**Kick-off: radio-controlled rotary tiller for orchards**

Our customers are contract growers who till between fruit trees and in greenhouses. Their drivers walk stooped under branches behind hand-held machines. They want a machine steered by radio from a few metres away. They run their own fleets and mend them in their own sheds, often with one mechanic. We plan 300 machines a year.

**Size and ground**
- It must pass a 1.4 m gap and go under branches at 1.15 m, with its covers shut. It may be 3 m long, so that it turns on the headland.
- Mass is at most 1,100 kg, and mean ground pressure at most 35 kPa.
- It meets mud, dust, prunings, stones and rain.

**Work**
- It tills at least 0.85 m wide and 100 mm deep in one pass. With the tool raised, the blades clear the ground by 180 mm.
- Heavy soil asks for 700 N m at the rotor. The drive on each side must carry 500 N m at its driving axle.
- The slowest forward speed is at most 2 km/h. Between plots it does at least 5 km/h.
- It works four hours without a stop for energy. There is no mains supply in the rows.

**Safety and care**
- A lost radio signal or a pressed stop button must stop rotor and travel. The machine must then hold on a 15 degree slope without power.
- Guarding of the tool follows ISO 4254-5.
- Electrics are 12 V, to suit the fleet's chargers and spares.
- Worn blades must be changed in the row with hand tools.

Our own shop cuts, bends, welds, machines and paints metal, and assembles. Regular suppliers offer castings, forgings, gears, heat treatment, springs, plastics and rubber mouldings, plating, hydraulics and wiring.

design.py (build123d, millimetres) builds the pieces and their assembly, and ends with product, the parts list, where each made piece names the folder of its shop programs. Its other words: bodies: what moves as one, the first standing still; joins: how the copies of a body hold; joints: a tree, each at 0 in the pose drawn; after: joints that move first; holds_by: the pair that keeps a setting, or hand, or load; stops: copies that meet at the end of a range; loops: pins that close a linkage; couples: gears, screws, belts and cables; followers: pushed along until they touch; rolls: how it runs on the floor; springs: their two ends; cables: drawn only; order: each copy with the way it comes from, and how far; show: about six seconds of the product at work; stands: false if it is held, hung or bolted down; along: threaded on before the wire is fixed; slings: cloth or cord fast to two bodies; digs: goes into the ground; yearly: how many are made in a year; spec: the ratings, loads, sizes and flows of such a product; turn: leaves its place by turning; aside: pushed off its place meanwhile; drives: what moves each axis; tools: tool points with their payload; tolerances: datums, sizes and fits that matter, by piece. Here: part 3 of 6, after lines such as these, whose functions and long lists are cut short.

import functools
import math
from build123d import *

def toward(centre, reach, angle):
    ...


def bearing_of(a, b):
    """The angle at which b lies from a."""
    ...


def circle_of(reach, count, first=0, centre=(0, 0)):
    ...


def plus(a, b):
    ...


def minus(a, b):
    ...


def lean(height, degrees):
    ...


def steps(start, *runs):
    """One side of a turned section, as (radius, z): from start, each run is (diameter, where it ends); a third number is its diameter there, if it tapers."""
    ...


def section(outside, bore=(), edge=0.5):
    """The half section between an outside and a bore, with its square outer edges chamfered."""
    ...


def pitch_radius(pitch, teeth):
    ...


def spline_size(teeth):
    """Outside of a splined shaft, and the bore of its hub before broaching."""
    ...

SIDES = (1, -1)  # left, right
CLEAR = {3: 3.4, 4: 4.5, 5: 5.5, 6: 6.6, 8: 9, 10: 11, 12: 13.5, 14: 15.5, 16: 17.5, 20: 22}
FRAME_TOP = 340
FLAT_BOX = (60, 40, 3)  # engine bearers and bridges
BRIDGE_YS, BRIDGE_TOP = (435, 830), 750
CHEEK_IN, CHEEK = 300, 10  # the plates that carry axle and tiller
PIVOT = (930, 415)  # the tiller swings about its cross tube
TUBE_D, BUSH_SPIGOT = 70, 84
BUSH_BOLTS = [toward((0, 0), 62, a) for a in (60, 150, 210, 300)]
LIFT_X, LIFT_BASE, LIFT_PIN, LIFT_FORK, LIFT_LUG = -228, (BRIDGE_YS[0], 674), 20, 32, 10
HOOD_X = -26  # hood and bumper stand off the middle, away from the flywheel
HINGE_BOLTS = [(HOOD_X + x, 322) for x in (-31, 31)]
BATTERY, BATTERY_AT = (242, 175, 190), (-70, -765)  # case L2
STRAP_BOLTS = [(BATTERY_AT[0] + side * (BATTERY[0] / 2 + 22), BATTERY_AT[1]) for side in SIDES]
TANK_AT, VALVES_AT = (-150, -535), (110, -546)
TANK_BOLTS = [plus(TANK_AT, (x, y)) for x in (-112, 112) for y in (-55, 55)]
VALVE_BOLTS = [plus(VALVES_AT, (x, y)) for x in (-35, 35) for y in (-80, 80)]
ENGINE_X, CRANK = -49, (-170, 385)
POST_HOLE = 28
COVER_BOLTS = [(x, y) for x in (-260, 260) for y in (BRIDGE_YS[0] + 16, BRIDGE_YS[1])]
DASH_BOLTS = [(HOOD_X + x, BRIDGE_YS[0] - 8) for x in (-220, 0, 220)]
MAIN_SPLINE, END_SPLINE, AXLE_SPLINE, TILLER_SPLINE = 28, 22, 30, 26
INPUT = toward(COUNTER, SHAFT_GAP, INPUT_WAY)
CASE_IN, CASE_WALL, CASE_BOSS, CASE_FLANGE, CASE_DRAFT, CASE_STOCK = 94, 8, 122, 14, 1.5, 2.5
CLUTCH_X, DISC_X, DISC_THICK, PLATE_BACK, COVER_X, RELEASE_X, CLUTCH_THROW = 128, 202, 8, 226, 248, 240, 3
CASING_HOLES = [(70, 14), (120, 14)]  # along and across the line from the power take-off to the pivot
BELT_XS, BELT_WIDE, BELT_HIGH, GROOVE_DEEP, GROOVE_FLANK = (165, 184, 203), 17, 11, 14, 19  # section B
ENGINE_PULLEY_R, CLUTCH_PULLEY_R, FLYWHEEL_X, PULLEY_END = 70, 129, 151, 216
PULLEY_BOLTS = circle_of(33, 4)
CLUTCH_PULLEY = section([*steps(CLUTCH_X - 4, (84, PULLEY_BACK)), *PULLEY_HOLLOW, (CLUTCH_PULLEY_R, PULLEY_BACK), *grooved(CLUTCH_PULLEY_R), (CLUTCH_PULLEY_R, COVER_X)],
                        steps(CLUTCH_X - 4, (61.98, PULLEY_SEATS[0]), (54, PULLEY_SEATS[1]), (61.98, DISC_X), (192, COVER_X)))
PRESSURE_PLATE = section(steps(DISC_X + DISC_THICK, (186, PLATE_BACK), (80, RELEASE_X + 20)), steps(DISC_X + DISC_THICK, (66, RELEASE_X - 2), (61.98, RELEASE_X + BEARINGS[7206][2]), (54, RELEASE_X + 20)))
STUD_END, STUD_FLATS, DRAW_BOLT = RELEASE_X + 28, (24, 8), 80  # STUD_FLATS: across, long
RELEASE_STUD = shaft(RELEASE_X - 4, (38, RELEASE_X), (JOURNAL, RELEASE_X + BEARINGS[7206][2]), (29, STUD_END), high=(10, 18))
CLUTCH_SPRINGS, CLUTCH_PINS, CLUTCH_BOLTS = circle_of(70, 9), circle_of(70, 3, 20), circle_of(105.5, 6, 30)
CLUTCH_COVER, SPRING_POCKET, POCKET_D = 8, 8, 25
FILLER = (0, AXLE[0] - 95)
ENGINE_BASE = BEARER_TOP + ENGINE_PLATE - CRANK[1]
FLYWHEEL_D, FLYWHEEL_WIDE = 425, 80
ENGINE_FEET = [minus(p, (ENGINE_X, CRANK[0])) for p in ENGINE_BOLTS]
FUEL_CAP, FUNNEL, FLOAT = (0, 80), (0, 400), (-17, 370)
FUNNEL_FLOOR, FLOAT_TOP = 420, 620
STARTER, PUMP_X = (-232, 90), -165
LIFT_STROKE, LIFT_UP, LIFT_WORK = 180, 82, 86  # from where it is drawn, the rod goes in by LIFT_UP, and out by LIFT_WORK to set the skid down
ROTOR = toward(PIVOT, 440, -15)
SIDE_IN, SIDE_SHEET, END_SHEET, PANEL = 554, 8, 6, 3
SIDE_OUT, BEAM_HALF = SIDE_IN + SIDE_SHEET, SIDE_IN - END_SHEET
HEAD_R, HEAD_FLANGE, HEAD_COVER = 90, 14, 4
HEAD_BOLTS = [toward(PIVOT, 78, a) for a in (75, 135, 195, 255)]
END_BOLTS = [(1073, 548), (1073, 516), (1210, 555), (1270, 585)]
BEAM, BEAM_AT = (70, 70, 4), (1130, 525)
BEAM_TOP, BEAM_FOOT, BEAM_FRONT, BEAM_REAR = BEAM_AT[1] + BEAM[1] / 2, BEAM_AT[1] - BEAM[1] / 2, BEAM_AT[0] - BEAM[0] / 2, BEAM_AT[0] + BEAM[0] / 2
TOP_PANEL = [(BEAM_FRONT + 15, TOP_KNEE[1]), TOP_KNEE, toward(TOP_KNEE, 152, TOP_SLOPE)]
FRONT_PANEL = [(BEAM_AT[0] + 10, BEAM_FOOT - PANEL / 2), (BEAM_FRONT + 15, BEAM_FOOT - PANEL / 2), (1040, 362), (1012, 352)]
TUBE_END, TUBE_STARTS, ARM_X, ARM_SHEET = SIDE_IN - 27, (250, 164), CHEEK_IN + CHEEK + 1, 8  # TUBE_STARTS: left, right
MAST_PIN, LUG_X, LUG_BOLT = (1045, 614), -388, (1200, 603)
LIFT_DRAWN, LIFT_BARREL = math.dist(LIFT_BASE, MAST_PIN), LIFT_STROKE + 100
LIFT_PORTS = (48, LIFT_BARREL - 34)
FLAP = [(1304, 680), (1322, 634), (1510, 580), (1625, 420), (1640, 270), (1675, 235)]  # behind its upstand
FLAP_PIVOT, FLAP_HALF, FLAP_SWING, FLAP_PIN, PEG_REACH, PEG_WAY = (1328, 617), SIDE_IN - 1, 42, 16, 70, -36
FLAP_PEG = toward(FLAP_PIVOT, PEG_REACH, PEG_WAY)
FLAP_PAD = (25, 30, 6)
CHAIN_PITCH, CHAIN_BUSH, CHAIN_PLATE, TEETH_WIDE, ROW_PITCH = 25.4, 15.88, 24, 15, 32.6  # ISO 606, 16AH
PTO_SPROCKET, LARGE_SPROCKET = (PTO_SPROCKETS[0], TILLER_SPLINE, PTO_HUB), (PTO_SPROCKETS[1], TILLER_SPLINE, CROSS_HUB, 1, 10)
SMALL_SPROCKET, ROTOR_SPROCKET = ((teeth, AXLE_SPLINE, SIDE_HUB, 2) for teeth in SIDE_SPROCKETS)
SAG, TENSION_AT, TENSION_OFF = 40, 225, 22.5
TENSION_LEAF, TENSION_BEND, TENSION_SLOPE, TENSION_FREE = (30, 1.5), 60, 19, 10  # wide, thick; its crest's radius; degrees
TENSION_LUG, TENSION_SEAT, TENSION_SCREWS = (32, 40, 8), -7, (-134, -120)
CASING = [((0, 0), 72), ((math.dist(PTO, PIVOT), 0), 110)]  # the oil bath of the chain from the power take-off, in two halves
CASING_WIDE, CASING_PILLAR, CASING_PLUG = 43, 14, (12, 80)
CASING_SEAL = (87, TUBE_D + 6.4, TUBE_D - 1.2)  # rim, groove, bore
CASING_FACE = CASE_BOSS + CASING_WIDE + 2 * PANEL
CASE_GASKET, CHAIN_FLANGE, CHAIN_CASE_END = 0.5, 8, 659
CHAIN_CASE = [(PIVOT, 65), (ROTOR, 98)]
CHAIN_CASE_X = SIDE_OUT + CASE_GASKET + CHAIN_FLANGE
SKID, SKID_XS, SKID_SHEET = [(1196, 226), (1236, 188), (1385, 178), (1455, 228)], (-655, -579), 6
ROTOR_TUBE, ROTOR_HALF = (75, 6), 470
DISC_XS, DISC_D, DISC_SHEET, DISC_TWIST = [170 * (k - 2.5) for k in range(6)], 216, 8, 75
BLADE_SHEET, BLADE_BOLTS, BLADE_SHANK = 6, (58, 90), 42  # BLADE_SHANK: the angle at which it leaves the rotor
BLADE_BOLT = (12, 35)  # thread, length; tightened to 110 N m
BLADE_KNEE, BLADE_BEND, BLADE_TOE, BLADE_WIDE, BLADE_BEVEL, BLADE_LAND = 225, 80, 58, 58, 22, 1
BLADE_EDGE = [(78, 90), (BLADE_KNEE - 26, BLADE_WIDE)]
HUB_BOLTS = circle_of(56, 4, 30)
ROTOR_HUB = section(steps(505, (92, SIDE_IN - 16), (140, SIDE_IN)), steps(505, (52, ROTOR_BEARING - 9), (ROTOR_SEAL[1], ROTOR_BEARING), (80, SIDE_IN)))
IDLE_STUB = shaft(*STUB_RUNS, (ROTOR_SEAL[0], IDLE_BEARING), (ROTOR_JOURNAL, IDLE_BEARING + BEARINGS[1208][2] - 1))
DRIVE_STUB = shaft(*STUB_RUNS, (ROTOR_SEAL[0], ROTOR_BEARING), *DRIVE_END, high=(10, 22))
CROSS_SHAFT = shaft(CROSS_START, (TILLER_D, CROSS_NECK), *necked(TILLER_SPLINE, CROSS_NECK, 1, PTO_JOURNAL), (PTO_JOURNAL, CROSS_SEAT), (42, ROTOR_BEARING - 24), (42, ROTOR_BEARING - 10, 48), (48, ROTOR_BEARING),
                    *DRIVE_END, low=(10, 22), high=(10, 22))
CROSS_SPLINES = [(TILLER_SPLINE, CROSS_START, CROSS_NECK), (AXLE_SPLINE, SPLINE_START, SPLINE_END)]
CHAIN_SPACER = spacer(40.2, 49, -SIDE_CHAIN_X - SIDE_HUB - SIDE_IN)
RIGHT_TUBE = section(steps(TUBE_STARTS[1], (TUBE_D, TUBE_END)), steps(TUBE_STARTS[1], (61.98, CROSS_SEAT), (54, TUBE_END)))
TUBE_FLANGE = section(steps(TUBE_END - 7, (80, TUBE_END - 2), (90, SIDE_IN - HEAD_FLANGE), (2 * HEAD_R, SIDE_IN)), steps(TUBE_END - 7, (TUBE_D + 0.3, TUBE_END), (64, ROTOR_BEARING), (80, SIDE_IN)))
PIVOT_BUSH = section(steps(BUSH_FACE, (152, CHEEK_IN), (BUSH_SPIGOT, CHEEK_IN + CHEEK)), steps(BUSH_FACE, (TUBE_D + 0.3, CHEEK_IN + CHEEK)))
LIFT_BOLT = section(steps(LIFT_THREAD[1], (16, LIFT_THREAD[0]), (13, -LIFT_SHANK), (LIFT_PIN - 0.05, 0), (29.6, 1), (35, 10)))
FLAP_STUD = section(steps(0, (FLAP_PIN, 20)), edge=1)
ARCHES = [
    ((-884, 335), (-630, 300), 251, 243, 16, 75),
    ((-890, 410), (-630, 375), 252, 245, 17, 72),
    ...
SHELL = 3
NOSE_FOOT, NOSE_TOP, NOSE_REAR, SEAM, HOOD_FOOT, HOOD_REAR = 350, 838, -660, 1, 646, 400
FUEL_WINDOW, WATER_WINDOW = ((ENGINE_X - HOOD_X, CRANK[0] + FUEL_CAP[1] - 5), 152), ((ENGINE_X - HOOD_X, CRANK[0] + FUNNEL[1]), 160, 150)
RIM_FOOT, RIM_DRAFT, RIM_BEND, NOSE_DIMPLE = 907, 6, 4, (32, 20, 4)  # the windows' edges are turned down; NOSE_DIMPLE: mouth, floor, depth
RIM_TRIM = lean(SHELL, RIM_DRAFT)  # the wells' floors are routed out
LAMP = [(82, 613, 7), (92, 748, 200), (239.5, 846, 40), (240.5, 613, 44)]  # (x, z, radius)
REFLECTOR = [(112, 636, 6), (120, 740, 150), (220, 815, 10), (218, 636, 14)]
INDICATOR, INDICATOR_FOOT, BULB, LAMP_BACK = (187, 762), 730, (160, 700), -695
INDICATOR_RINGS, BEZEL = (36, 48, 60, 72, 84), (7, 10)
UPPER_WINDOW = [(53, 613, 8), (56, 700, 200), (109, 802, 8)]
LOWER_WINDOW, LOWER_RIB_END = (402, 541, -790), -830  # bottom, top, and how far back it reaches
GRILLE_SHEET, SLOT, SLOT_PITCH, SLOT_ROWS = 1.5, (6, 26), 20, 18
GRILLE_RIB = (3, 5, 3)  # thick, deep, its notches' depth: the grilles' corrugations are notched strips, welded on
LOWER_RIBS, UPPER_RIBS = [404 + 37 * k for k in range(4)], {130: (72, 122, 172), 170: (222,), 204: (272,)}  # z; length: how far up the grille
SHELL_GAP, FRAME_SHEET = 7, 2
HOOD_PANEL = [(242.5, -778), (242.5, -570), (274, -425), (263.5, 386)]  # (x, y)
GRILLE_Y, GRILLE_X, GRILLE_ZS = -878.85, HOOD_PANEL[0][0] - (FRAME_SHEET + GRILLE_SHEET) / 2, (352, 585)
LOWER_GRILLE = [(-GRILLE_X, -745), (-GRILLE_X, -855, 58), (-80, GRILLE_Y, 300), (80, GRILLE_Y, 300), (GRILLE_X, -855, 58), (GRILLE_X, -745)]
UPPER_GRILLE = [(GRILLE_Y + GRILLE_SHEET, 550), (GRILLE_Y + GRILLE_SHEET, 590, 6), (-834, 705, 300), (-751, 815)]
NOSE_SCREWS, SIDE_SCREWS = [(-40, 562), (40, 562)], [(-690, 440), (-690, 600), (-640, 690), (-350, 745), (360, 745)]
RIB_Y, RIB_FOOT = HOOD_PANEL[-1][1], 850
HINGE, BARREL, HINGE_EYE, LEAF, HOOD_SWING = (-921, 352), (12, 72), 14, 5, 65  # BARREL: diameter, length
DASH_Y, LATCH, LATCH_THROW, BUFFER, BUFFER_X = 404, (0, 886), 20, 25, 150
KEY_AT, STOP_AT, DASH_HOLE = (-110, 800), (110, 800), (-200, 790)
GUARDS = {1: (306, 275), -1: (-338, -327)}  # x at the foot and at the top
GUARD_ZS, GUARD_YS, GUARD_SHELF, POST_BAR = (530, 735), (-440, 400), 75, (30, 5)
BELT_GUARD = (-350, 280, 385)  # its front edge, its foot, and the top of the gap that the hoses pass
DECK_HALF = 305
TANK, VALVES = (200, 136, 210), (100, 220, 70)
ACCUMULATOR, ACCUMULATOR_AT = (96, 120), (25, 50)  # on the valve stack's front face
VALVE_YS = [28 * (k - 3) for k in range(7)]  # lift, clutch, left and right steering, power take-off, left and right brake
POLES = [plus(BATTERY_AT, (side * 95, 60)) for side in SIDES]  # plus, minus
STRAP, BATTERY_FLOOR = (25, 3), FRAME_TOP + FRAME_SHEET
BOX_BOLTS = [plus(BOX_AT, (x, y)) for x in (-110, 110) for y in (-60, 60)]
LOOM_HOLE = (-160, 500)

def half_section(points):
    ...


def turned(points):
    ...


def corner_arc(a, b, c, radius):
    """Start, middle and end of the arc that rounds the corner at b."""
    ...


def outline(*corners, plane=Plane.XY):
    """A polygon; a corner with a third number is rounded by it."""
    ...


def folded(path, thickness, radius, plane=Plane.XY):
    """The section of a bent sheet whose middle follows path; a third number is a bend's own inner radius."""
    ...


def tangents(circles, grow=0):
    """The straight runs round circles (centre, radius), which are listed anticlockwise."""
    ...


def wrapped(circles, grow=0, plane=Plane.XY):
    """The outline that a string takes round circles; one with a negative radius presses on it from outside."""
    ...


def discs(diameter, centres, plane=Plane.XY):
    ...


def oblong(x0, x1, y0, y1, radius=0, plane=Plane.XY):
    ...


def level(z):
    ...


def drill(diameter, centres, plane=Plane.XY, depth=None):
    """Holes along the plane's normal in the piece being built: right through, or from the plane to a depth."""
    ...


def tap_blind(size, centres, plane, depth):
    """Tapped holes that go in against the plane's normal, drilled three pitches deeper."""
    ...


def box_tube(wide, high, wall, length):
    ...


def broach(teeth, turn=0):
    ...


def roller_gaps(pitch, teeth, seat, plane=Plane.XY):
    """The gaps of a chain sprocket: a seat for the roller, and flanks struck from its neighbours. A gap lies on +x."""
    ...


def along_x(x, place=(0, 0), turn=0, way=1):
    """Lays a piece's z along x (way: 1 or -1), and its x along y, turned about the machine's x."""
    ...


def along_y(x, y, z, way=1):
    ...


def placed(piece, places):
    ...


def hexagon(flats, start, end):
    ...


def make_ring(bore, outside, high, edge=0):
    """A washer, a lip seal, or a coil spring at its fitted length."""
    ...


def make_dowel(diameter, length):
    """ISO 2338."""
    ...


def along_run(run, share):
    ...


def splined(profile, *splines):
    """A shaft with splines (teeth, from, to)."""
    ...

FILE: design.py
def make_clutch_pulley():
    with BuildPart() as pulley:
        revolve(half_section(CLUTCH_PULLEY), Axis.Z)
        tap_blind(8, CLUTCH_BOLTS, level(COVER_X), 15)
    return pulley.part


def make_pressure_plate():
    with BuildPart() as plate:
        revolve(half_section(PRESSURE_PLATE), Axis.Z)
        drill(POCKET_D, CLUTCH_SPRINGS, level(PLATE_BACK), -SPRING_POCKET)
        drill(10.2, CLUTCH_PINS)
    return plate.part


def make_clutch_cover():
    with BuildPart() as cover:
        extrude(discs(234, [(0, 0)]), amount=CLUTCH_COVER)
        drill(84, [(0, 0)])
        drill(CLEAR[8], CLUTCH_BOLTS)
        drill(9.98, CLUTCH_PINS)
    return cover.part


def make_clutch_disc():
    with BuildPart() as disc:
        revolve(half_section([(10, 3), (22, 3), (65, 3), (65, 0), (92.5, 0), (92.5, DISC_THICK), (65, DISC_THICK), (65, 5), (22, 5), (22, 24), (10, 24)]), Axis.Z)
        broach(END_SPLINE)
    return disc.part


def make_release_stud():
    """A spanner holds it by its flats while the draw bolt's nut is locked."""
    with BuildPart() as stud:
        revolve(half_section(RELEASE_STUD), Axis.Z)
        for side in SIDES:
            extrude(oblong(-20, 20, side * STUD_FLATS[0] / 2, side * 20, plane=level(STUD_END)), amount=STUD_FLATS[1], dir=(0, 0, -1), mode=Mode.SUBTRACT)
    return stud.part


def make_v_belt():
    pulleys, half = [(CRANK, ENGINE_PULLEY_R), (INPUT, CLUTCH_PULLEY_R)], BELT_WIDE / 2 - 0.08
    with BuildPart() as belt:
        extrude(wrapped(pulleys), amount=half, both=True)
        extrude(wrapped(pulleys, -BELT_HIGH), amount=half, both=True, mode=Mode.SUBTRACT)
        for side in SIDES:
            loft([wrapped(pulleys, -deep, level(side * (half - lean(deep, GROOVE_FLANK)))) for deep in (-1, BELT_HIGH + 1)], ruled=True, mode=Mode.SUBTRACT)
    return belt.part


# Engine


def rounded_block(x, y, z, radius):
    with BuildPart() as block:
        extrude(oblong(*x, *y, plane=level(z[0])), amount=z[1] - z[0])
        fillet(block.edges(), radius)
    return block.part


def make_engine():
    with BuildPart() as engine:
        extrude(outline((-125, ENGINE_BASE), (315, ENGINE_BASE), (315, -110, 20), (370, -110), (370, 125), (130, 125), (110, 160, 20), (-190, 160, 70), (-190, -120, 40), plane=Plane.YZ), amount=112, both=True)  # block
        add(rounded_block((-88, 88), (360, 480), (-85, 100), 10))  # head
        add(rounded_block((-70, 70), (450, 560), (-55, 70), 24))  # rocker cover
        add(rounded_block((-125, 125), (-200, 200), (150, 455), 45))  # fuel tank
        add(rounded_block((-100, 100), (215, 470), (90, 400), 20))  # water hopper
        with Locations((*FUEL_CAP, 450)):
            add(turned(section(steps(0, (70, 22), (88, 42)), edge=3)))
        with Locations((*FUNNEL, 395)):
            Box(130, 120, 75, align=(Align.CENTER, Align.CENTER, Align.MIN))
        with Locations((*FUNNEL, FUNNEL_FLOOR)):
            Box(124, 114, 60, align=(Align.CENTER, Align.CENTER, Align.MIN), mode=Mode.SUBTRACT)
        with BuildSketch(Plane.YZ.offset(-10)):  # lifting eye
            add(outline((285, 395), (335, 395), (335, 490, 24), (285, 490, 24)))
            add(discs(28, [(310, 465)]), mode=Mode.SUBTRACT)
        extrude(amount=8)
        with Locations((130, 500, 30)):
            add(turned(section(steps(0, (50, 190), (120, 340), (70, 365)), edge=4)))  # oil-bath air filter
        extrude(discs(44, [(460, 52)], Plane.YZ), amount=130)
        extrude(discs(30, [(130, 52)], Plane.XZ.offset(-455)), amount=-45)
        with Locations(along_y(-175, 250, -20)):
            add(turned(section(steps(0, (110, 270)), edge=8)))  # silencer
        extrude(discs(44, [(440, -20)], Plane.YZ), amount=-175)
        extrude(discs(36, [(-175, 290)], level(-20)), amount=-170)
        with Locations(along_x(-70, STARTER)):
            add(turned(section(steps(0, (90, 185)), edge=4)))  # starter
        extrude(discs(52, [plus(STARTER, (5, 60))], Plane.YZ.offset(-20)), amount=90)
        add(rounded_block((PUMP_X - 45, -100), (-45, 45), (-45, 45), 10))  # gear pump, 6 ml
        extrude(discs(22, [(PUMP_X, -20), (PUMP_X, 20)], Plane.XZ), amount=60)
        add(rounded_block((-160, -100), (90, 200), (40, 110), 8))  # injection pump with stop solenoid and throttle motor
        drill(70.1, [(0, 0)], Plane.YZ.offset(-90), 300)
        drill(120, [(0, 0)], Plane.YZ.offset(-60), 120)
        tap_blind(14, [(x, -y) for x, y in ENGINE_FEET], Plane((0, 0, ENGINE_BASE), (1, 0, 0), (0, 0, -1)), 26)
        drill(3, [FLOAT], level(FUNNEL_FLOOR), -40)
    return engine.part


def make_flywheel():
    """With the crankshaft; z = 0 is the engine's middle."""
    face, rim = FLYWHEEL_X - ENGINE_X, FLYWHEEL_D / 2
    with BuildPart() as wheel:
        revolve(half_section(section([*steps(-88, (70, -59.8), (116, 59.8), (70, face - FLYWHEEL_WIDE)), (rim, face - FLYWHEEL_WIDE), (rim, face), (rim - 50, face), (rim - 60, face - 25), (85, face - 25), (75, face), (20, face), (20, face + 12)], edge=1)), Axis.Z)
        tap_blind(10, PULLEY_BOLTS, level(face), 20)
    return wheel.part


def make_float_rod():
    return make_dowel(3, FLOAT_TOP - FUNNEL_FLOOR + 30)


def make_float_tip():
    with BuildPart() as cap:
        revolve(half_section([(0, -22), (5, -22), (8, -14), (8, -7), (4, 0), (0, 0)]), Axis.Z)
        drill(3, [(0, 0)], level(-10), -12)
    return cap.part


# Tiller


def chain_case_bolts():
    under, over = tangents(CHAIN_CASE, 13)
    return [*(along_run(run, f) for run in (under, over[1::-1]) for f in (0.25, 0.5, 0.75, 1)), *(toward(ROTOR, CHAIN_CASE[1][1] + 13, bearing_of(PIVOT, ROTOR) + a) for a in (-12, 40))]


def chain_case_rim():
    with BuildSketch() as rim:
        add(wrapped(CHAIN_CASE, HEAD_R - CHAIN_CASE[0][1]))
        add(wrapped(CHAIN_CASE, -PANEL), mode=Mode.SUBTRACT)
        add(discs(CLEAR[10], [*HEAD_BOLTS, *chain_case_bolts()]), mode=Mode.SUBTRACT)
    return rim.sketch


def side_plate(side):
    with BuildPart() as plate:
        with BuildSketch():
            add(wrapped(CHAIN_CASE, HEAD_R - CHAIN_CASE[0][1]))
            add(outline(PIVOT, ROTOR, (1440, 290), (1492, 330, 40), (1492, 480, 60), (1368, 626, 25), (1306, 640, 12), (1165, 574, 30), (1060, 574, 20), (965, 480)))
        extrude(amount=SIDE_SHEET)
        drill(CLEAR[10], [*HEAD_BOLTS, *END_BOLTS, *(plus(ROTOR, p) for p in HUB_BOLTS)])
        drill(FLAP_PIN + 0.2, [FLAP_PIVOT, FLAP_PEG])
        drill(66, [PIVOT])
        if side < 0:
            drill(66, [ROTOR])
            drill(CLEAR[10], chain_case_bolts())
    return plate.part


def make_left_side_plate():
    return side_plate(1)


def make_right_side_plate():
    return side_plate(-1)


def make_head_cover():
    with BuildPart() as cover:
        extrude(discs(2 * HEAD_R, [(0, 0)]), amount=HEAD_COVER)
        drill(CLEAR[10], [minus(p, PIVOT) for p in HEAD_BOLTS])
    return cover.part


def make_tube_flange():
    with BuildPart() as flange:
        revolve(half_section(TUBE_FLANGE), Axis.Z)
        drill(CLEAR[10], circle_of(math.dist(PIVOT, HEAD_BOLTS[0]), 6)[:4])
    return flange.part


def make_left_tube():
    return make_ring(54, TUBE_D, TUBE_END - TUBE_STARTS[0])


def make_right_tube():
    return turned(RIGHT_TUBE)


def make_pivot_bush():
    with BuildPart() as bush:
        revolve(half_section(PIVOT_BUSH), Axis.Z)
        drill(CLEAR[10], BUSH_BOLTS)
    return bush.part


def make_tiller_arm():
    with BuildPart() as arm:
        with BuildSketch():
            add(wrapped([(PIVOT, 50), ((BEAM_FRONT + 20, BEAM_AT[1] + 18), 22)]))
            add(oblong(BEAM_FRONT, BEAM_REAR, 0, 1000), mode=Mode.SUBTRACT)
        extrude(amount=ARM_SHEET)
        drill(TUBE_D + 0.4, [PIVOT])
    return arm.part


def make_beam():
    with BuildPart() as beam:
        add(box_tube(*BEAM, 2 * BEAM_HALF))
        drill(6, [(0, BEAM_HALF)], Plane.YZ, BEAM[0])  # vent
    return beam.part


def make_end_plate():
    with BuildPart() as plate:
        extrude(outline((1055, 568, 8), (1055, 496, 8), (1100, 474, 10), (1175, 474, 10), (1290, 563, 8), (1290, 622, 4), (1165, 568, 30)), amount=END_SHEET)
        drill(CLEAR[10], END_BOLTS)
    return plate.part


def strip(path, thickness, radius, half):
    """A sheet that is bent along its whole width."""
    with BuildPart() as sheet:
        extrude(folded(path, thickness, radius), amount=half, both=True)
    return sheet.part

def make_top_panel():
    return strip(TOP_PANEL, PANEL, PANEL, BEAM_HALF)


def make_front_panel():
    """Its lip is notched for the chain's casing."""
    lip = [beside(*FRONT_PANEL[:-3:-1], along, off) for along, off in ((-1, -4), (20, -4), (20, 4), (-1, 4))]
    with BuildPart() as panel:
        add(strip(FRONT_PANEL, PANEL, PANEL, BEAM_HALF))
        extrude(outline(*lip, plane=level(-CASING_FACE - 6)), amount=CASING_FACE - CASE_BOSS + 12, dir=(0, 0, 1), mode=Mode.SUBTRACT)
    return panel.part


def make_flap():
    return strip(FLAP, PANEL, PANEL, FLAP_HALF)


def beside(a, b, along, off):
    """The point that lies so far along from a to b, and so far to the left of that line."""
    return toward(toward(a, along, bearing_of(a, b)), off, bearing_of(a, b) + 90)


def make_flap_ear():
    """The peg of the side plate ends its swing both ways."""
    under = [beside(FLAP[1], FLAP[2], along, -PANEL / 2) for along in (4, 170)]
    with BuildPart() as ear:
        with BuildSketch():
            add(outline(under[0], (*plus(FLAP_PIVOT, (-18, 4)), 10), (*toward(FLAP_PIVOT, PEG_REACH + 26, PEG_WAY - FLAP_SWING - 16), 16), (*toward(FLAP_PIVOT, PEG_REACH + 30, PEG_WAY - 8), 30), under[1]))
            with BuildLine(mode=Mode.PRIVATE) as swing:
                CenterArc(FLAP_PIVOT, PEG_REACH, PEG_WAY - FLAP_SWING, FLAP_SWING)
            SlotArc(swing.wire(), FLAP_PIN + 0.4, mode=Mode.SUBTRACT)
        extrude(amount=END_SHEET)
        drill(FLAP_PIN + 0.4, [FLAP_PIVOT])
    return ear.part


def make_flap_pad():
    with BuildPart() as pad:
        extrude(oblong(0, FLAP_PAD[1], -FLAP_PAD[0] / 2, FLAP_PAD[0] / 2, 2), amount=FLAP_PAD[2])
    return pad.part


def make_flap_stud():
    return turned(FLAP_STUD)


def on_top_panel(along, off=0):
    return beside(*TOP_PANEL[1:], along, PANEL / 2 + off)


def make_mast_plate():
    """It is welded to the front of the beam and on top of it."""
    foot = BEAM_TOP + PANEL
    with BuildPart() as plate:
        extrude(outline((BEAM_FRONT, BEAM_FOOT + 8), (BEAM_FRONT, foot), (BEAM_REAR - 5, foot), (BEAM_REAR - 5, foot + 10), (*plus(MAST_PIN, (-4, 36)), 24), (*plus(MAST_PIN, (-38, 4)), 24)), amount=LIFT_LUG)
        drill(LIFT_PIN + 0.2, [MAST_PIN])
    return plate.part


def make_tool_lug():
    """The backfiller's stay is bolted here."""
    with BuildPart() as lug:
        extrude(outline(on_top_panel(22), on_top_panel(74), (*on_top_panel(62, 38), 12), (*on_top_panel(34, 38), 12)), amount=ARM_SHEET)
        drill(CLEAR[8], [LUG_BOLT])
    return lug.part


def make_chain_gasket():
    with BuildPart() as gasket:
        extrude(chain_case_rim(), amount=CASE_GASKET)
    return gasket.part


def make_chain_flange():
    with BuildPart() as flange:
        extrude(chain_case_rim(), amount=CHAIN_FLANGE)
    return flange.part


def make_chain_band():
    """Its seam lies in the middle of the underside."""
    under = tangents(CHAIN_CASE)[0]
    with BuildPart() as band:
        with BuildSketch():
            add(wrapped(CHAIN_CASE))
            add(wrapped(CHAIN_CASE, -PANEL), mode=Mode.SUBTRACT)
            with Locations(along_run(under, 0.5)):
                Rectangle(4 * PANEL, 0.4, rotation=under[2], mode=Mode.SUBTRACT)
        extrude(amount=CHAIN_CASE_END - CHAIN_CASE_X)
    return band.part


def make_chain_lid():
    with BuildPart() as lid:
        extrude(wrapped(CHAIN_CASE, -0.5), amount=PANEL)
    return lid.part


def make_skid():
    return strip(SKID, SKID_SHEET, 8, (SKID_XS[1] - SKID_XS[0]) / 2)


def make_skid_web():
    ends = [beside(SKID[1], SKID[2], along, SKID_SHEET / 2) for along in (10, 135)]
    with BuildPart() as web:
        with BuildSketch():
            add(outline(*ends, plus(ends[1], (0, 90)), plus(ends[0], (-30, 90))))
            add(wrapped(CHAIN_CASE), mode=Mode.SUBTRACT)
        extrude(amount=SKID_SHEET)
    return web.part


def casing_half(thickness, *holes):
    """x runs from the power take-off to the pivot, and the halves meet at y = 0. holes: (diameter, centres)."""
    with BuildPart() as half:
        with BuildSketch():
            add(wrapped(CASING))
            add(oblong(-200, 600, 0, 200), mode=Mode.INTERSECT)
        extrude(amount=thickness)
        for diameter, centres in holes:
            drill(diameter, centres)
    return half.part


def make_chain_guard():
    """The band of one half of the casing."""
    with BuildPart() as band:
        add(casing_half(CASING_WIDE))
        extrude(wrapped(CASING, -PANEL), amount=CASING_WIDE, mode=Mode.SUBTRACT)
    return band.part


def make_casing_back():
    return casing_half(PANEL, (50, [CASING[0][0]]), (CLEAR[8], CASING_HOLES))


def make_casing_face():
    """Its plug is the filler in the upper half, and sets the oil's level in the lower."""
    return casing_half(PANEL, (TUBE_D + 6, [CASING[1][0]]), (CASING_PILLAR + 0.2, CASING_HOLES), (CASING_PLUG[0], [plus(CASING[1][0], (0, CASING_PLUG[1]))]))


def make_casing_seal():
    """A greased grommet, drawn at its free size: the halves squeeze it by a fifth onto the tube, which swings in it."""
    rim, groove, bore = CASING_SEAL
    return turned(section(steps(-2, (rim, 0), (groove, PANEL), (rim, PANEL + 2)), steps(-2, (bore, PANEL + 2))))


def make_casing_pillar():
    return make_ring(CLEAR[8], CASING_PILLAR, CASING_WIDE + PANEL)


def make_casing_plug():
    return turned(section(steps(-PANEL - 2, (CASING_PLUG[0] + 1.5, -PANEL), (CASING_PLUG[0], 0), (18, 3))))


def make_tensioner_lug():
    """x runs along the slack run's line from the leaf's crest, y away from the wall, z into the chain's loop."""
    long, wide, thick = TENSION_LUG
    middle = sum(TENSION_SCREWS) / 2
    with BuildPart() as lug:
        extrude(oblong(middle - long / 2, middle + long / 2, 0, wide, plane=level(TENSION_SEAT - thick)), amount=thick)
        drill(6, [(x, TENSION_OFF) for x in TENSION_SCREWS])
    return lug.part


def make_tensioner_leaf():
    wide, thick = TENSION_LEAF
    seat = TENSION_SEAT + thick / 2
    apex = (0, SAG - CHAIN_PLATE / 2 - thick / 2 + (TENSION_BEND + thick / 2) * (1 / math.cos(math.radians(TENSION_SLOPE)) - 1))
    path = [(TENSION_SCREWS[0] - 9, seat), ((seat - apex[1]) / lean(1, TENSION_SLOPE), seat), (*apex, TENSION_BEND), toward(apex, 40, -TENSION_SLOPE)]
    with BuildPart() as leaf:
        extrude(folded(path, thick, 4 * thick, Plane.XZ), amount=wide / 2, both=True)
        drill(CLEAR[6], [(x, 0) for x in TENSION_SCREWS])
    return leaf.part


def sprocket_tip(teeth):
    return round(pitch_radius(CHAIN_PITCH, teeth) + 5.5)


def sprocket_blank(teeth, spline, hub, rows=1, relief=0):
    """The teeth are thinned toward their tips; relief: how far the hub is opened out over its shaft's neck."""
    outside, land = sprocket_tip(teeth), spline_size(spline)[0] / 2 + 4.5
    floor = outside - 21
    first = [(outside - 9, 0), (outside, 2), (outside, TEETH_WIDE - 2), (outside - 9, TEETH_WIDE)]
    teeth_rows = first + [(floor, TEETH_WIDE), (floor, ROW_PITCH), *[(r, z + ROW_PITCH) for r, z in first]] * (rows - 1)
    return section([*teeth_rows, *steps(teeth_rows[-1][1], (58, hub - 3), (2 * land, hub))], steps(0, (spline_size(spline)[1], hub - relief), *[(spline_size(spline)[0] + 1, hub)] * (relief > 0)))


def chain_sprocket(teeth, spline, hub, rows=1, relief=0):
    with BuildPart() as sprocket:
        revolve(half_section(sprocket_blank(teeth, spline, hub, rows, relief)), Axis.Z)
        extrude(roller_gaps(CHAIN_PITCH, teeth, CHAIN_BUSH / 2 + 0.1), amount=TEETH_WIDE + ROW_PITCH * (rows - 1), dir=(0, 0, 1), mode=Mode.SUBTRACT)
        broach(spline)
    return sprocket.part


def make_pto_sprocket():
    return chain_sprocket(*PTO_SPROCKET)


def make_small_sprocket():
    return chain_sprocket(*SMALL_SPROCKET)


def make_large_sprocket():
    return chain_sprocket(*LARGE_SPROCKET)


def make_rotor_sprocket():
    return chain_sprocket(*ROTOR_SPROCKET)


def chain_wheels(centres, sprockets):
    return [(centre, pitch_radius(CHAIN_PITCH, teeth)) for centre, teeth in zip(centres, sprockets)]


def make_roller_chain(centres, sprockets, rows=1):
    """z = 0 is the middle of its first row. Round its sprockets the rollers lie on the tips."""
    wheels, crest = chain_wheels(centres, sprockets), TENSION_BEND + TENSION_LEAF[1] + CHAIN_PLATE / 2
    course = [wheels[0], (beside(*tangents(wheels)[0][:2], TENSION_AT, SAG - crest), -crest), wheels[1]]
    rollers = [beside(start, end, CHAIN_PITCH * k, 0) for start, end, _ in tangents(course) for k in range(int(math.dist(start, end) / CHAIN_PITCH) + 1)]
    rollers = [p for p in rollers if all(math.dist(p, centre) > radius + 20 for centre, radius in wheels)]
    with BuildSketch() as plates:
        add(wrapped(course, CHAIN_PLATE / 2))
        add(wrapped(course, -CHAIN_PLATE / 2), mode=Mode.SUBTRACT)
    with BuildSketch() as inside:
        for (centre, radius), teeth in zip(wheels, sprockets):
            add(discs(2 * radius + 20, [centre]))
            add(discs(2 * sprocket_tip(teeth) + 0.02, [centre]), mode=Mode.SUBTRACT)
        add(plates.sketch, mode=Mode.INTERSECT)
        add(discs(CHAIN_BUSH, rollers))
    faces = [-16, *(ROW_PITCH * row + z for row in range(rows) for z in (-8, 8)), ROW_PITCH * (rows - 1) + 16]
    with BuildPart() as chain:
        for k, (start, end) in enumerate(zip(faces, faces[1:])):
            extrude(Pos(0, 0, start) * (inside if k % 2 else plates).sketch, amount=end - start, dir=(0, 0, 1))
    return chain.part


def make_cross_shaft():
    return splined(CROSS_SHAFT, *CROSS_SPLINES)


def make_chain_spacer():
    return turned(CHAIN_SPACER)


def make_rotor_tube():
    with BuildPart() as tube:
        add(make_ring(ROTOR_TUBE[0] - 2 * ROTOR_TUBE[1], ROTOR_TUBE[0], 2 * ROTOR_HALF))
        drill(4, [(0, ROTOR_HALF)], Plane.YZ, ROTOR_TUBE[0])  # vent
    return tube.part


def make_idle_stub():
    return turned(IDLE_STUB)


def make_drive_stub():
    return splined(DRIVE_STUB, CROSS_SPLINES[1])


def make_rotor_hub():
    with BuildPart() as hub:
        revolve(half_section(ROTOR_HUB), Axis.Z)
        drill(10, HUB_BOLTS)
    return hub.part


def make_blade_disc():
    with BuildPart() as disc:
        extrude(discs(DISC_D, [(0, 0)]), amount=DISC_SHEET / 2, both=True)
        drill(ROTOR_TUBE[0] + 0.4, [(0, 0)])
        drill(CLEAR[BLADE_BOLT[0]], [p for reach in BLADE_BOLTS for p in circle_of(reach, 4, BLADE_SHANK)])
    return disc.part


def blade_path(side):
    knee = (BLADE_KNEE, side * BLADE_SHEET / 2)
    return [(0, knee[1]), knee, toward(knee, BLADE_TOE, side * BLADE_BEND)]


def blade_blank(side):
    """It lies on its disc at z = 0, and its toe turns away from it; the edge leads toward +y."""
    shank = [beside((0, 0), toward((0, 0), 1, BLADE_SHANK), along, off) for along, off in ((104, 20), (44, 20), (44, -20), (104, -20))]
    with BuildPart() as blade:
        extrude(folded(blade_path(side), BLADE_SHEET, 4 * BLADE_SHEET, Plane.XZ), amount=150, both=True)
        extrude(outline(*BLADE_EDGE[::-1], (*shank[0], 8), (*shank[1], 4), (*shank[2], 4), (*shank[3], 20), (BLADE_EDGE[1][0], 0), (300, 0), (300, BLADE_WIDE)), amount=150, both=True, mode=Mode.INTERSECT)
        drill(CLEAR[BLADE_BOLT[0]], [toward((0, 0), reach, BLADE_SHANK) for reach in BLADE_BOLTS])
    return blade.part


def blade_bevels(side):
    """Each bevel: the tilt about y that lays its face level, its edge, and the height of the edge."""
    start, end = BLADE_EDGE
    flat = [[beside(start, end, -30, 0), beside(end, start, -3, 0)], [plus(end, (-3, 0)), (BLADE_KNEE, BLADE_WIDE)]]
    bevels = [(0, edge, side * (BLADE_SHEET - BLADE_LAND)) for edge in flat]
    bend = corner_arc(*blade_path(side), 4.5 * BLADE_SHEET)
    for tilt, (x, z) in ((BLADE_BEND / 2, bend[1]), (BLADE_BEND, bend[2])):
        x, z = toward((0, 0), math.hypot(x, z), bearing_of((0, 0), (x, z)) - side * tilt)
        bevels.append((side * tilt, [(x - 30, BLADE_WIDE), (x + 60, BLADE_WIDE)], z + side * (BLADE_SHEET / 2 - BLADE_LAND)))
    return bevels


def blade(side):
    with BuildPart() as piece:
        add(blade_blank(side))
        for tilt, (start, end), z in blade_bevels(side):
            way = (*toward((0, 0), 1, bearing_of(start, end)), 0)
            across = Plane(Rot(0, -tilt, 0) * Location(Plane((*start, z), (-way[1], way[0], 0), way)))
            extrude(outline((0.05, side * lean(0.05, BLADE_BEVEL)), (0.05, -side * 20), (-20 / lean(1, BLADE_BEVEL), -side * 20), plane=across), amount=math.dist(start, end), dir=across.z_dir, mode=Mode.SUBTRACT)
    return piece.part


def make_left_blade():
    return blade(1)


def make_right_blade():
    return blade(-1)


def make_lift_cylinder():
    """z runs from the base pin toward the rod, x along the pin."""
    with BuildPart() as barrel:
        revolve(half_section(section(steps(30, (60, LIFT_BARREL)), edge=2)), Axis.Z)
        extrude(outline((-20, -20, 19), (20, -20, 19), (20, 32), (-20, 32), plane=Plane.YZ), amount=LIFT_FORK / 2 - 0.5, both=True)
        extrude(discs(20, [(0, z) for z in LIFT_PORTS], Plane.XZ), amount=-46)  # ports
        drill(LIFT_PIN + 0.1, [(0, 0)], Plane.YZ)
        drill(50, [(0, 0)], level(42), LIFT_STROKE + 28)
        drill(28.1, [(0, 0)], level(42), LIFT_BARREL)
    return barrel.part


def make_lift_rod():
    with BuildPart() as rod:
        revolve(half_section(section(steps(42 + LIFT_UP, (49.9, 70 + LIFT_UP), (28, LIFT_DRAWN - 15)))), Axis.Z)
        extrude(discs(44, [(0, LIFT_DRAWN)], Plane.YZ), amount=LIFT_FORK / 2 - 0.5, both=True)
        drill(LIFT_PIN + 0.1, [(0, LIFT_DRAWN)], Plane.YZ)
    return rod.part


def make_lift_pin():
    with BuildPart() as pin:
        revolve(half_section(LIFT_BOLT), Axis.Z)
        with BuildSketch():
            RegularPolygon(15, 6, major_radius=False)
        extrude(amount=200, both=True, mode=Mode.INTERSECT)
    return pin.part


# Hood and nose


def arch(crown, foot, wide, shoulder, rise, corner):
    high = math.dist(crown, foot)
    eaves = high - rise
    half = [(wide, 0), (wide + (shoulder - wide) / 3, 0.4 * (eaves - corner)), (wide + 0.75 * (shoulder - wide), 0.8 * (eaves - corner)), (shoulder, eaves - 0.75 * corner),
            (shoulder - 0.2 * corner, eaves - 0.12 * corner), (shoulder - 0.9 * corner, eaves + 0.36 * rise), ((shoulder - corner) / 2, high - 0.08 * rise)]
    poles = [(x, *toward(foot, up, bearing_of(foot, crown))) for x, up in [*half, (0, high + 0.04 * rise), *[(-x, up) for x, up in half[::-1]]]]
    return Wire([Edge.make_bspline(poles, [0] * 3 + list(range(len(poles) - 2)) + [len(poles) - 3] * 3, 3), Edge.make_line(poles[-1], poles[0])])


@functools.cache
def hood_room():
    return Solid.make_loft([arch(*row) for row in ARCHES])


@functools.cache
def hood_skin():
    return Solid.thicken(hood_room().faces().sort_by(SortBy.AREA)[-1], SHELL)


def mirrored(half):
    return [*half, *[(-x, *rest) for x, *rest in half[::-1]]]


def through_nose(corners, grow=0):
    """A prism along y, over an outline in x and z."""
    with BuildSketch() as shape:
        add(outline(*corners))
        if grow:
            offset(amount=grow)
    return Solid.extrude(Plane.XZ.offset(-LAMP_BACK) * shape.face(), (0, -300, 0))


def side_mounts(side):
    """Where a screw passes a side panel's outer face; z points outward."""
    mounts = []
    for y, z in SIDE_SCREWS:
        a, b = next((a, b) for a, b in zip(HOOD_PANEL, HOOD_PANEL[1:]) if a[1] < y < b[1])
        (x, y), (out, back) = beside(a, b, y - a[1], -FRAME_SHEET / 2), toward((0, 0), 1, bearing_of(a, b) - 90)
        mounts.append(Location(Plane((side * x, y, z), (0, 0, 1), (side * out, back, 0))))
    return mounts


def nose_mounts():
    return [along_y(x, GRILLE_Y - GRILLE_SHEET / 2, z, -1) for x, z in NOSE_SCREWS]


def shell_mounts(nose):
    return nose_mounts() * nose + [mount for side in SIDES for mount in (side_mounts(side)[:2] if nose else side_mounts(side)[2:])]


def screw_holes(mounts, diameter):
    for mount in mounts:
        drill(diameter, [(0, 0)], Plane(mount).offset(-5), 25)


def hood_windows(grow=0):
    (x, y), wide, long = WATER_WINDOW
    return [discs(FUEL_WINDOW[1] + 2 * grow, FUEL_WINDOW[:1], level(RIM_FOOT)), oblong(x - wide / 2 - grow, x + wide / 2 + grow, y - long / 2 - grow, y + long / 2 + grow, 12 + grow, level(RIM_FOOT))]


def hood_wells(grow):
    return [Solid.extrude_taper(window.face(), (0, 0, 30), -RIM_DRAFT) for window in hood_windows(grow)]


def well_edges(shape, grow):
    """Where the wells' walls meet the top."""
    wells = hood_wells(grow)
    return [edge for edge in shape.edges() if all((edge @ at).Z > RIM_FOOT + SHELL + 1 and any(well.shell().distance_to(edge @ at) < 0.01 for well in wells) for at in (0, 0.5, 1))]


def nose_dimples(grow):
    """What each of the two front screws sinks into; with grow, the shell round it."""
    (mouth, floor, deep), face = NOSE_DIMPLE, SHELL_GAP + SHELL + 1.5
    cone = turned([(0, face - deep - grow), (floor / 2 + grow / 3, face - deep - grow), (mouth + grow - floor / 2, face + deep - grow / 2), (0, face + deep - grow / 2)])
    return placed(cone, nose_mounts())


def sunk(hollow, shell):
    """The wall that a formed sheet makes where it is drawn into the tool."""
    with BuildPart() as wall:
        add(shell)
        add(Pos(0, -1, 1) * hood_room(), mode=Mode.INTERSECT)
        add(hollow, mode=Mode.SUBTRACT)
    return wall.part


def make_hood():
    with BuildPart() as hood:
        add(hood_skin())
        front, seam = NOSE_REAR + SEAM, NOSE_TOP + SEAM
        extrude(outline((front, HOOD_FOOT), (HOOD_REAR, HOOD_FOOT), (HOOD_REAR, 1000), (-900, 1000), (-900, seam), (front, seam), plane=Plane.YZ), amount=400, both=True, mode=Mode.INTERSECT)
        add(sunk(hood_wells(0), hood_wells(SHELL)))
        add(hood_wells(0), mode=Mode.SUBTRACT)
        fillet(well_edges(hood, 0), RIM_BEND + SHELL)
        fillet(well_edges(hood, SHELL), RIM_BEND)
        extrude(Sketch() + hood_windows(RIM_TRIM), amount=SHELL, dir=(0, 0, 1), mode=Mode.SUBTRACT)
        screw_holes(shell_mounts(False), 7)
    return hood.part


def make_nose():
    with BuildPart() as nose:
        add(hood_skin())
        extrude(oblong(-400, 400, -1000, NOSE_REAR, plane=level(NOSE_FOOT)), amount=NOSE_TOP - NOSE_FOOT, mode=Mode.INTERSECT)
        add([through_nose(LAMP), through_nose([(-x, *rest) for x, *rest in LAMP]), through_nose(mirrored(UPPER_WINDOW))], mode=Mode.SUBTRACT)
        extrude(oblong(-400, 400, -1000, LOWER_WINDOW[2], plane=level(LOWER_WINDOW[0])), amount=LOWER_WINDOW[1] - LOWER_WINDOW[0], mode=Mode.SUBTRACT)
        add(sunk(nose_dimples(0), nose_dimples(SHELL)))
        add(nose_dimples(0), mode=Mode.SUBTRACT)
        screw_holes(shell_mounts(True), 7)
    return nose.part


def behind(depth):
    return Pos(-0.3 * depth, depth, 0) * hood_room()


def handed(side, piece):
    with BuildPart() as copy:
        add(piece if side > 0 else piece.mirror(Plane.YZ))
    return copy.part


@functools.cache
def lamp_parts():
    """The left headlamp's lens, body and indicator."""
    room, (y, z) = through_nose(LAMP, -0.6), SIDE_SCREWS[1]
    with BuildPart() as lens:
        add(Solid.thicken(hood_room().faces().sort_by(SortBy.AREA)[-1], SHELL + 2))
        add(room, mode=Mode.INTERSECT)
    with BuildPart() as hollow:
        add(through_nose(REFLECTOR))
        add(behind(20), mode=Mode.SUBTRACT)
    with BuildPart() as bezel:
        add(through_nose(LAMP, -BEZEL[0]))
        add([through_nose(LAMP, -BEZEL[1]), behind(3)], mode=Mode.SUBTRACT)
    with BuildPart() as rings:
        for diameter in INDICATOR_RINGS:
            add(along_y(INDICATOR[0], -900, INDICATOR[1]) * make_ring(diameter - 5, diameter, 200))
        add(behind(14.5), mode=Mode.SUBTRACT)
    with BuildPart() as body:
        add(room)
        add(behind(0.5), mode=Mode.INTERSECT)
        add([hollow.part, bezel.part], mode=Mode.SUBTRACT)
        add(along_y(BULB[0], -825, BULB[1]) * turned([(0, -20), (29, -20), (29, 22), (24, 36), (15, 46), (7.97, 48), (7.97, 140), (0, 140)]), mode=Mode.SUBTRACT)
        lug = Plane.YZ.offset(HOOD_PANEL[0][0] - FRAME_SHEET / 2)
        extrude(oblong(y - 22, y + 10, z - 12, z + 75, 4, lug), amount=-FRAME_SHEET * 2)
        drill(CLEAR[6], [(y, z)], lug, -10)
    with BuildPart() as indicator:
        add(through_nose(REFLECTOR, -1))
        extrude(outline((120, INDICATOR_FOOT + 22), (230, INDICATOR_FOOT - 4), (230, 820), (120, 820), plane=Plane.XZ), amount=1000, mode=Mode.INTERSECT)
        add(behind(12), mode=Mode.INTERSECT)
        add(behind(19.7), mode=Mode.SUBTRACT)
        add(rings.part, mode=Mode.SUBTRACT)
        drill(24, [INDICATOR], Plane.XZ)
    return lens.part, body.part, indicator.part


def make_lamp_part(side, which):
    return handed(side, lamp_parts()[which])


def make_bulb():
    return turned([(0, -32), (5, -30), (7.5, -25), (7.5, -6), (8, -5), (8, 20), (0, 20)])


def course(path, thickness):
    """The middle line of a bent sheet."""
    runs = [path[:1], *(corner_arc(a, b, c, b[2] + thickness / 2) for a, b, c in zip(path, path[1:], path[2:])), path[-1:]]
    with BuildLine() as line:
        for run, following in zip(runs, runs[1:]):
            Line(run[-1], following[0])
            if len(following) > 1:
                ThreePointArc(*following)
    return line.wire()


def slots(line, places, long, wide):
    """Cutters across a sheet, each at (length along its middle line, z)."""
    return [Location(Plane(line @ (s / line.length) + (0, 0, z), line % (s / line.length), (0, 0, 1))) * Solid.make_box(long, 6, wide, Plane((-long / 2, -3, -wide / 2))) for s, z in places]


def make_lower_grille():
    line = course(LOWER_GRILLE, GRILLE_SHEET)
    places = [(line.length / 2 + SLOT_PITCH * (k + row % 2 / 2), LOWER_WINDOW[0] + 8 + row * SLOT_ROWS) for row in range(8) for k in range(-14, 15 - row % 2)]
    with BuildPart() as grille:
        extrude(folded(LOWER_GRILLE, GRILLE_SHEET, 0, level(GRILLE_ZS[0])), amount=GRILLE_ZS[1] - GRILLE_ZS[0], dir=(0, 0, 1))
        add(slots(line, places, *SLOT), mode=Mode.SUBTRACT)
        screw_holes(nose_mounts(), CLEAR[6])
    return grille.part


def make_upper_grille():
    """Drawn in y and z, as it is bent."""
    line = course(UPPER_GRILLE, GRILLE_SHEET)
    slope = Plane(line @ 1, (0, 0, 1), Vector(0, 0, 1).cross(line % 1))
    rows = [(76 + row * SLOT_ROWS, row % 2 / 2) for row in range(12)]
    places = [(s, x) for s, stagger in rows for k in range(-6, 6) for x in [SLOT_PITCH * (k + stagger)] if abs(x) < 61 + max(0, s - 152) * 0.32]
    with BuildPart() as grille:
        add(strip(UPPER_GRILLE, GRILLE_SHEET, 0, 125))
        extrude(outline(*mirrored([(68, -400), (68, -167), (122, 1)]), plane=slope), amount=1000, both=True, mode=Mode.INTERSECT)
        add(slots(line, places, *SLOT[::-1]), mode=Mode.SUBTRACT)
        drill(CLEAR[6], [(z, x) for x, z in NOSE_SCREWS], Plane.YZ)
    return grille.part


def make_lower_rib():
    """It follows the lower grille's face round its corners, and ends where the nose still slides over it."""
    (thick, deep, notch), line = GRILLE_RIB, course(LOWER_GRILLE, GRILLE_SHEET)
    with BuildPart() as rib:
        with BuildSketch():
            add(folded([(x, y, *(r - deep for r in radius)) for x, y, *radius in LOWER_GRILLE], GRILLE_SHEET + 2 * deep, 0))
            add(outline(*[(x, y, *(r + GRILLE_SHEET / 2 for r in radius)) for x, y, *radius in LOWER_GRILLE]), mode=Mode.SUBTRACT)
            add(folded(LOWER_GRILLE, GRILLE_SHEET, 0), mode=Mode.SUBTRACT)
            add(oblong(-400, 400, LOWER_RIB_END, 0), mode=Mode.SUBTRACT)
            for share in (0.5 + SLOT_PITCH * k / line.length for k in range(-12, 13)):
                with Locations(Location(Plane(line @ share, line % share, (0, 0, 1))) * Pos(0, -GRILLE_SHEET / 2 - deep)):
                    Rectangle(SLOT[0], 2 * notch, mode=Mode.SUBTRACT)
        extrude(amount=thick)
    return rib.part


def make_upper_rib(long):
    thick, deep, notch = GRILLE_RIB
    count = (long - 10) // SLOT_PITCH
    with BuildPart() as rib:
        with BuildSketch():
            add(oblong(-long / 2, long / 2, 0, deep))
            with Locations((0, deep)), GridLocations(SLOT_PITCH, 0, count // 2 * 2 - 1, 1):
                Rectangle(SLOT[0], 2 * notch, mode=Mode.SUBTRACT)
        extrude(amount=thick / 2, both=True)
    return rib.part


def upper_rib_places(long):
    line = course(UPPER_GRILLE, GRILLE_SHEET)
    return [along_x(HOOD_X) * Location(Plane(line @ (s / line.length), (0, 0, 1), line % (s / line.length))) * Rot(0, 0, 180) * Pos(0, GRILLE_SHEET / 2) for s in UPPER_RIBS[long]]


def hood_panel(side):
    front, knee, foot = HOOD_PANEL[0][1], HOOD_PANEL[2][1], GRILLE_ZS[0] + 4
    fold, end = (Vector(side * x, y) for x, y in HOOD_PANEL[1:3])
    slant = Plane(fold, end - fold, (end - fold).cross(Vector(0, 0, 1)))
    with BuildPart() as panel:
        extrude(folded([(side * x, y) for x, y in HOOD_PANEL], FRAME_SHEET, 3), amount=1000, dir=(0, 0, 1))
        corners = [(front, 556), (LOWER_WINDOW[2] + 12, foot), (knee - 10, foot), (knee - 10, 726), (RIB_Y + 5, 726), (RIB_Y + 5, 764), (-600, 764, 20), (-672, 700, 20), (-672, 618, 4), (-730, 618, 10)]
        extrude(outline(*corners, plane=Plane.YZ), amount=400, both=True, mode=Mode.INTERSECT)
        extrude(outline((25, foot - 1), (123, 470, 20), (123, 690), (133, 726), (145, 726), (145, foot - 1), plane=slant), amount=10, both=True, mode=Mode.SUBTRACT)
        screw_holes(side_mounts(side), CLEAR[6])
    return panel.part


def make_left_hood_panel():
    return hood_panel(1)


def make_right_hood_panel():
    return hood_panel(-1)


def make_hood_rib():
    outside = [(265, 724, 3), (265, 766, 30), (243, 878, 60), (120, 916, 300)]
    inside = [(60, RIB_FOOT + 16), (100, RIB_FOOT, 10), (205, RIB_FOOT, 30), (228, 724, 3)]
    with BuildPart() as rib:
        extrude(outline(*mirrored(outside), *mirrored(inside[::-1])[::-1]), amount=SHELL)
        with BuildSketch():
            with Locations(LATCH):
                SlotOverall(15, 9)
        extrude(amount=SHELL, mode=Mode.SUBTRACT)
    return rib.part


def make_hinge_barrel():
    return make_ring(8.1, BARREL[0], BARREL[1], 0.5)


def make_hinge_pin():
    """With its two end knuckles."""
    half = BARREL[1] / 2 + 0.3
    return turned(section(steps(-half - HINGE_EYE, (BARREL[0], -half), (8, half), (BARREL[0], half + HINGE_EYE)), edge=1))


def make_hinge_leaf():
    under, rear = HINGE[1] - BARREL[0] / 2 - LEAF / 2, GRILLE_Y + GRILLE_SHEET / 2 + LEAF / 2
    return strip([(HINGE[0] - 12, under), (rear, under), (rear, LOWER_WINDOW[0] - 10)], LEAF, LEAF, BARREL[1] / 2 - 1)


def make_hinge_bracket():
    """The leaf's tail meets the floor of its notch when the hood is open."""
    swing, reach = math.radians(HOOD_SWING), BARREL[0] / 2
    stop = HINGE[1] - (reach + LEAF - reach * math.sin(swing)) / math.cos(swing)
    with BuildPart() as bracket:
        with BuildSketch():
            add(oblong(-52, 52, 306, HINGE[1] + 4, 3))
            add(oblong(-BARREL[1] / 2 - 1, BARREL[1] / 2 + 1, stop, 400), mode=Mode.SUBTRACT)
        extrude(amount=LEAF)
        drill(CLEAR[8], [(x - HOOD_X, z) for x, z in HINGE_BOLTS])
    return bracket.part


def make_dash():
    middle, face = DASH_Y + PANEL / 2, Plane.XZ.offset(-DASH_Y + 5)
    with BuildPart() as dash:
        extrude(folded([(middle, 940), (middle, BRIDGE_TOP + PANEL / 2), (BRIDGE_YS[0] + 6, BRIDGE_TOP + PANEL / 2)], PANEL, PANEL, Plane.YZ), amount=300, both=True)
        extrude(outline(*mirrored([(272, 740), (272, 790), (252, 888, 60), (120, 927, 400)]), plane=Plane.XZ), amount=-500, mode=Mode.INTERSECT)
        for diameter, places in ((16.5, [LATCH]), (20.5, [KEY_AT]), (22.5, [STOP_AT]), (CLEAR[6], [(side * BUFFER_X, RIB_FOOT - BUFFER / 2) for side in SIDES]), (20, [DASH_HOLE])):
            drill(diameter, places, face, -12)
        drill(CLEAR[6], [(x - HOOD_X, y) for x, y in DASH_BOLTS])
    return dash.part


def make_latch_body():
    """z = 0 is the dash's rear face."""
    with BuildPart() as body:
        revolve(half_section(section(steps(-11, (16, 0), (22, 24)))), Axis.Z)
        drill(8.1, [(0, 0)])
        drill(12, [(0, 0)], level(-4), LATCH_THROW + 4)
    return body.part


def make_latch_pin():
    return turned(section(steps(-25, (8, -4), (11.9, 0), (8, 24.2), (18, 32), (30, 42)), edge=1))


def make_panel_nut(size, flats):
    with BuildPart() as nut:
        add(hexagon(flats, 0, size / 2))
        drill(size, [(0, 0)])
    return nut.part


def make_buffer():
    return turned(section(steps(-15, (6, 0), (BUFFER, BUFFER)), edge=1))


def guard_path(side):
    foot, top = GUARDS[side]
    return [(foot - side * GUARD_SHELF, GUARD_ZS[0] + FRAME_SHEET / 2), (foot, GUARD_ZS[0] + FRAME_SHEET / 2), (top + side * FRAME_SHEET / 2, GUARD_ZS[1])]


def make_left_guard():
    return strip(guard_path(1), FRAME_SHEET, FRAME_SHEET, (GUARD_YS[1] - GUARD_YS[0]) / 2)


def make_right_guard():
    return strip(guard_path(-1), FRAME_SHEET, FRAME_SHEET, (GUARD_YS[1] - GUARD_YS[0]) / 2)


def guard_end(side):
    inner, foot, top = guard_path(side)
    high = beside(foot, top, HOOD_FOOT - GUARD_ZS[0] - 6, -side * FRAME_SHEET / 2)
    with BuildPart() as end:
        extrude(outline((inner[0], GUARD_ZS[0]), (foot[0] + side * FRAME_SHEET / 2, GUARD_ZS[0], 3), high, (inner[0], high[1], 6)), amount=FRAME_SHEET)
    return end.part


def make_left_guard_end():
    return guard_end(1)


def make_right_guard_end():
    return guard_end(-1)


def make_belt_guard():
    """It hangs from the left guard's shelf, and turns out to the cheek in front of the clutch."""
    (front, foot, gap), x, rear = BELT_GUARD, GUARDS[1][0] - GUARD_SHELF - FRAME_SHEET / 2, GUARD_YS[1] + FRAME_SHEET / 2
    with BuildPart() as guard:
        extrude(folded([(x, front), (x, rear + FRAME_SHEET), (CHEEK_IN - 1, rear + FRAME_SHEET)], FRAME_SHEET, FRAME_SHEET, level(foot)), amount=GUARD_ZS[0] + FRAME_SHEET - foot, dir=(0, 0, 1))
        extrude(oblong(x - 5, CHEEK_IN, rear - 10, rear + 10, plane=level(foot)), amount=gap - foot, mode=Mode.SUBTRACT)
    return guard.part


def make_guard_post():
    wide, thick = POST_BAR
    with BuildPart() as post:
        extrude(folded([(0, GUARD_ZS[0] - FRAME_TOP), (0, thick / 2), (POST_HOLE + 14, thick / 2)], thick, thick, Plane.XZ), amount=wide / 2, both=True)
        drill(CLEAR[8], [(POST_HOLE, 0)])
    return post.part


def make_rear_deck():
    front, rear = BRIDGE_YS[0] + 7, BRIDGE_YS[1] + FLAT_BOX[0] / 2 - 2
    with BuildPart() as deck:
        with BuildSketch():
            add(oblong(-DECK_HALF, DECK_HALF, front, rear, 8))
            add(oblong(-34, 34, front - 20, FILLER[1] + 24, 12), mode=Mode.SUBTRACT)
        extrude(amount=FRAME_SHEET)
        drill(CLEAR[6], COVER_BOLTS)
        drill(CLEAR[6], BOX_BOLTS)
        drill(40, [LOOM_HOLE])
    return deck.part

# Hydraulics and electrics


def make_oil_tank():
    with BuildPart() as tank:
        add(rounded_block((-TANK[0] / 2, TANK[0] / 2), (-TANK[1] / 2, TANK[1] / 2), (0, TANK[2]), 8))
        add(rounded_block((2 - TANK[0] / 2, TANK[0] / 2 - 2), (2 - TANK[1] / 2, TANK[1] / 2 - 2), (4, TANK[2] - 2), 6), mode=Mode.SUBTRACT)
        extrude(oblong(-122, 122, -65, 65, 6), amount=4)
        with Locations((-45, 0, TANK[2] - 1)):
            add(turned(section(steps(0, (36, 16), (52, 40)), edge=2)))  # filler and breather
        with Locations((45, 0, TANK[2] - 1)):
            add(turned(section(steps(0, (70, 36), (22, 50)), edge=2)))  # return filter
        extrude(discs(22, [(-44, 110)], Plane.XZ.offset(1 - TANK[1] / 2)), amount=-16)  # suction nipple
        drill(30, [(-45, 0)], level(TANK[2] - 3), 12)
        drill(CLEAR[8], [minus(p, TANK_AT) for p in TANK_BOLTS])
    return tank.part


def make_valve_stack():
    with BuildPart() as stack:
        extrude(oblong(-VALVES[0] / 2, VALVES[0] / 2, -VALVES[1] / 2, VALVES[1] / 2), amount=VALVES[2])
        extrude(discs(26, [(y, VALVES[2] - 22) for y in VALVE_YS], Plane.YZ), amount=VALVES[0] / 2 + 44, both=True)  # coils
        extrude(discs(14, [(x, y) for x in (-18, 18) for y in VALVE_YS], level(VALVES[2])), amount=16)  # service ports
        extrude(discs(20, [(y, 20) for y in (-14, 42)], Plane.YZ), amount=-VALVES[0] / 2 - 16)  # pressure and return
        drill(16, [ACCUMULATOR_AT], Plane.XZ.offset(VALVES[1] / 2), -16)
        drill(8, [minus(p, VALVES_AT) for p in VALVE_BOLTS], depth=18)
    return stack.part


def make_accumulator():
    """z = 0 is its seat on the valve stack."""
    diameter, long = ACCUMULATOR
    with BuildPart() as vessel:
        revolve(outline((0, -12), (8, -12), (8, 14), (diameter / 2, 14, 34), (diameter / 2, long - 8, 34), (10, long - 8), (10, long), (0, long), plane=Plane.XZ), Axis.Z)
        add(hexagon(27, 0, 15))
    return vessel.part


def make_battery():
    with BuildPart() as battery:
        extrude(oblong(-BATTERY[0] / 2, BATTERY[0] / 2, -BATTERY[1] / 2, BATTERY[1] / 2, 6), amount=BATTERY[2])
        chamfer(battery.edges().group_by(Axis.Z)[0], 2)
        for side in SIDES:
            extrude(oblong(side * 70, side * 130, 35, 100, plane=level(BATTERY[2] - 20)), amount=20, dir=(0, 0, 1), mode=Mode.SUBTRACT)
        extrude(discs(18, [minus(p, BATTERY_AT) for p in POLES]), amount=BATTERY[2] - 1)
    return battery.part


def make_battery_strap():
    wide, thick = STRAP
    half = [(BATTERY[0] / 2 + 36, thick / 2), (BATTERY[0] / 2 + thick + thick / 2, thick / 2), (BATTERY[0] / 2 + thick + thick / 2, BATTERY[2] + thick / 2)]
    with BuildPart() as strap:
        extrude(folded(mirrored(half), thick, thick, Plane.XZ), amount=wide / 2, both=True)
        drill(CLEAR[8], [minus(p, BATTERY_AT) for p in STRAP_BOLTS])
    return strap.part
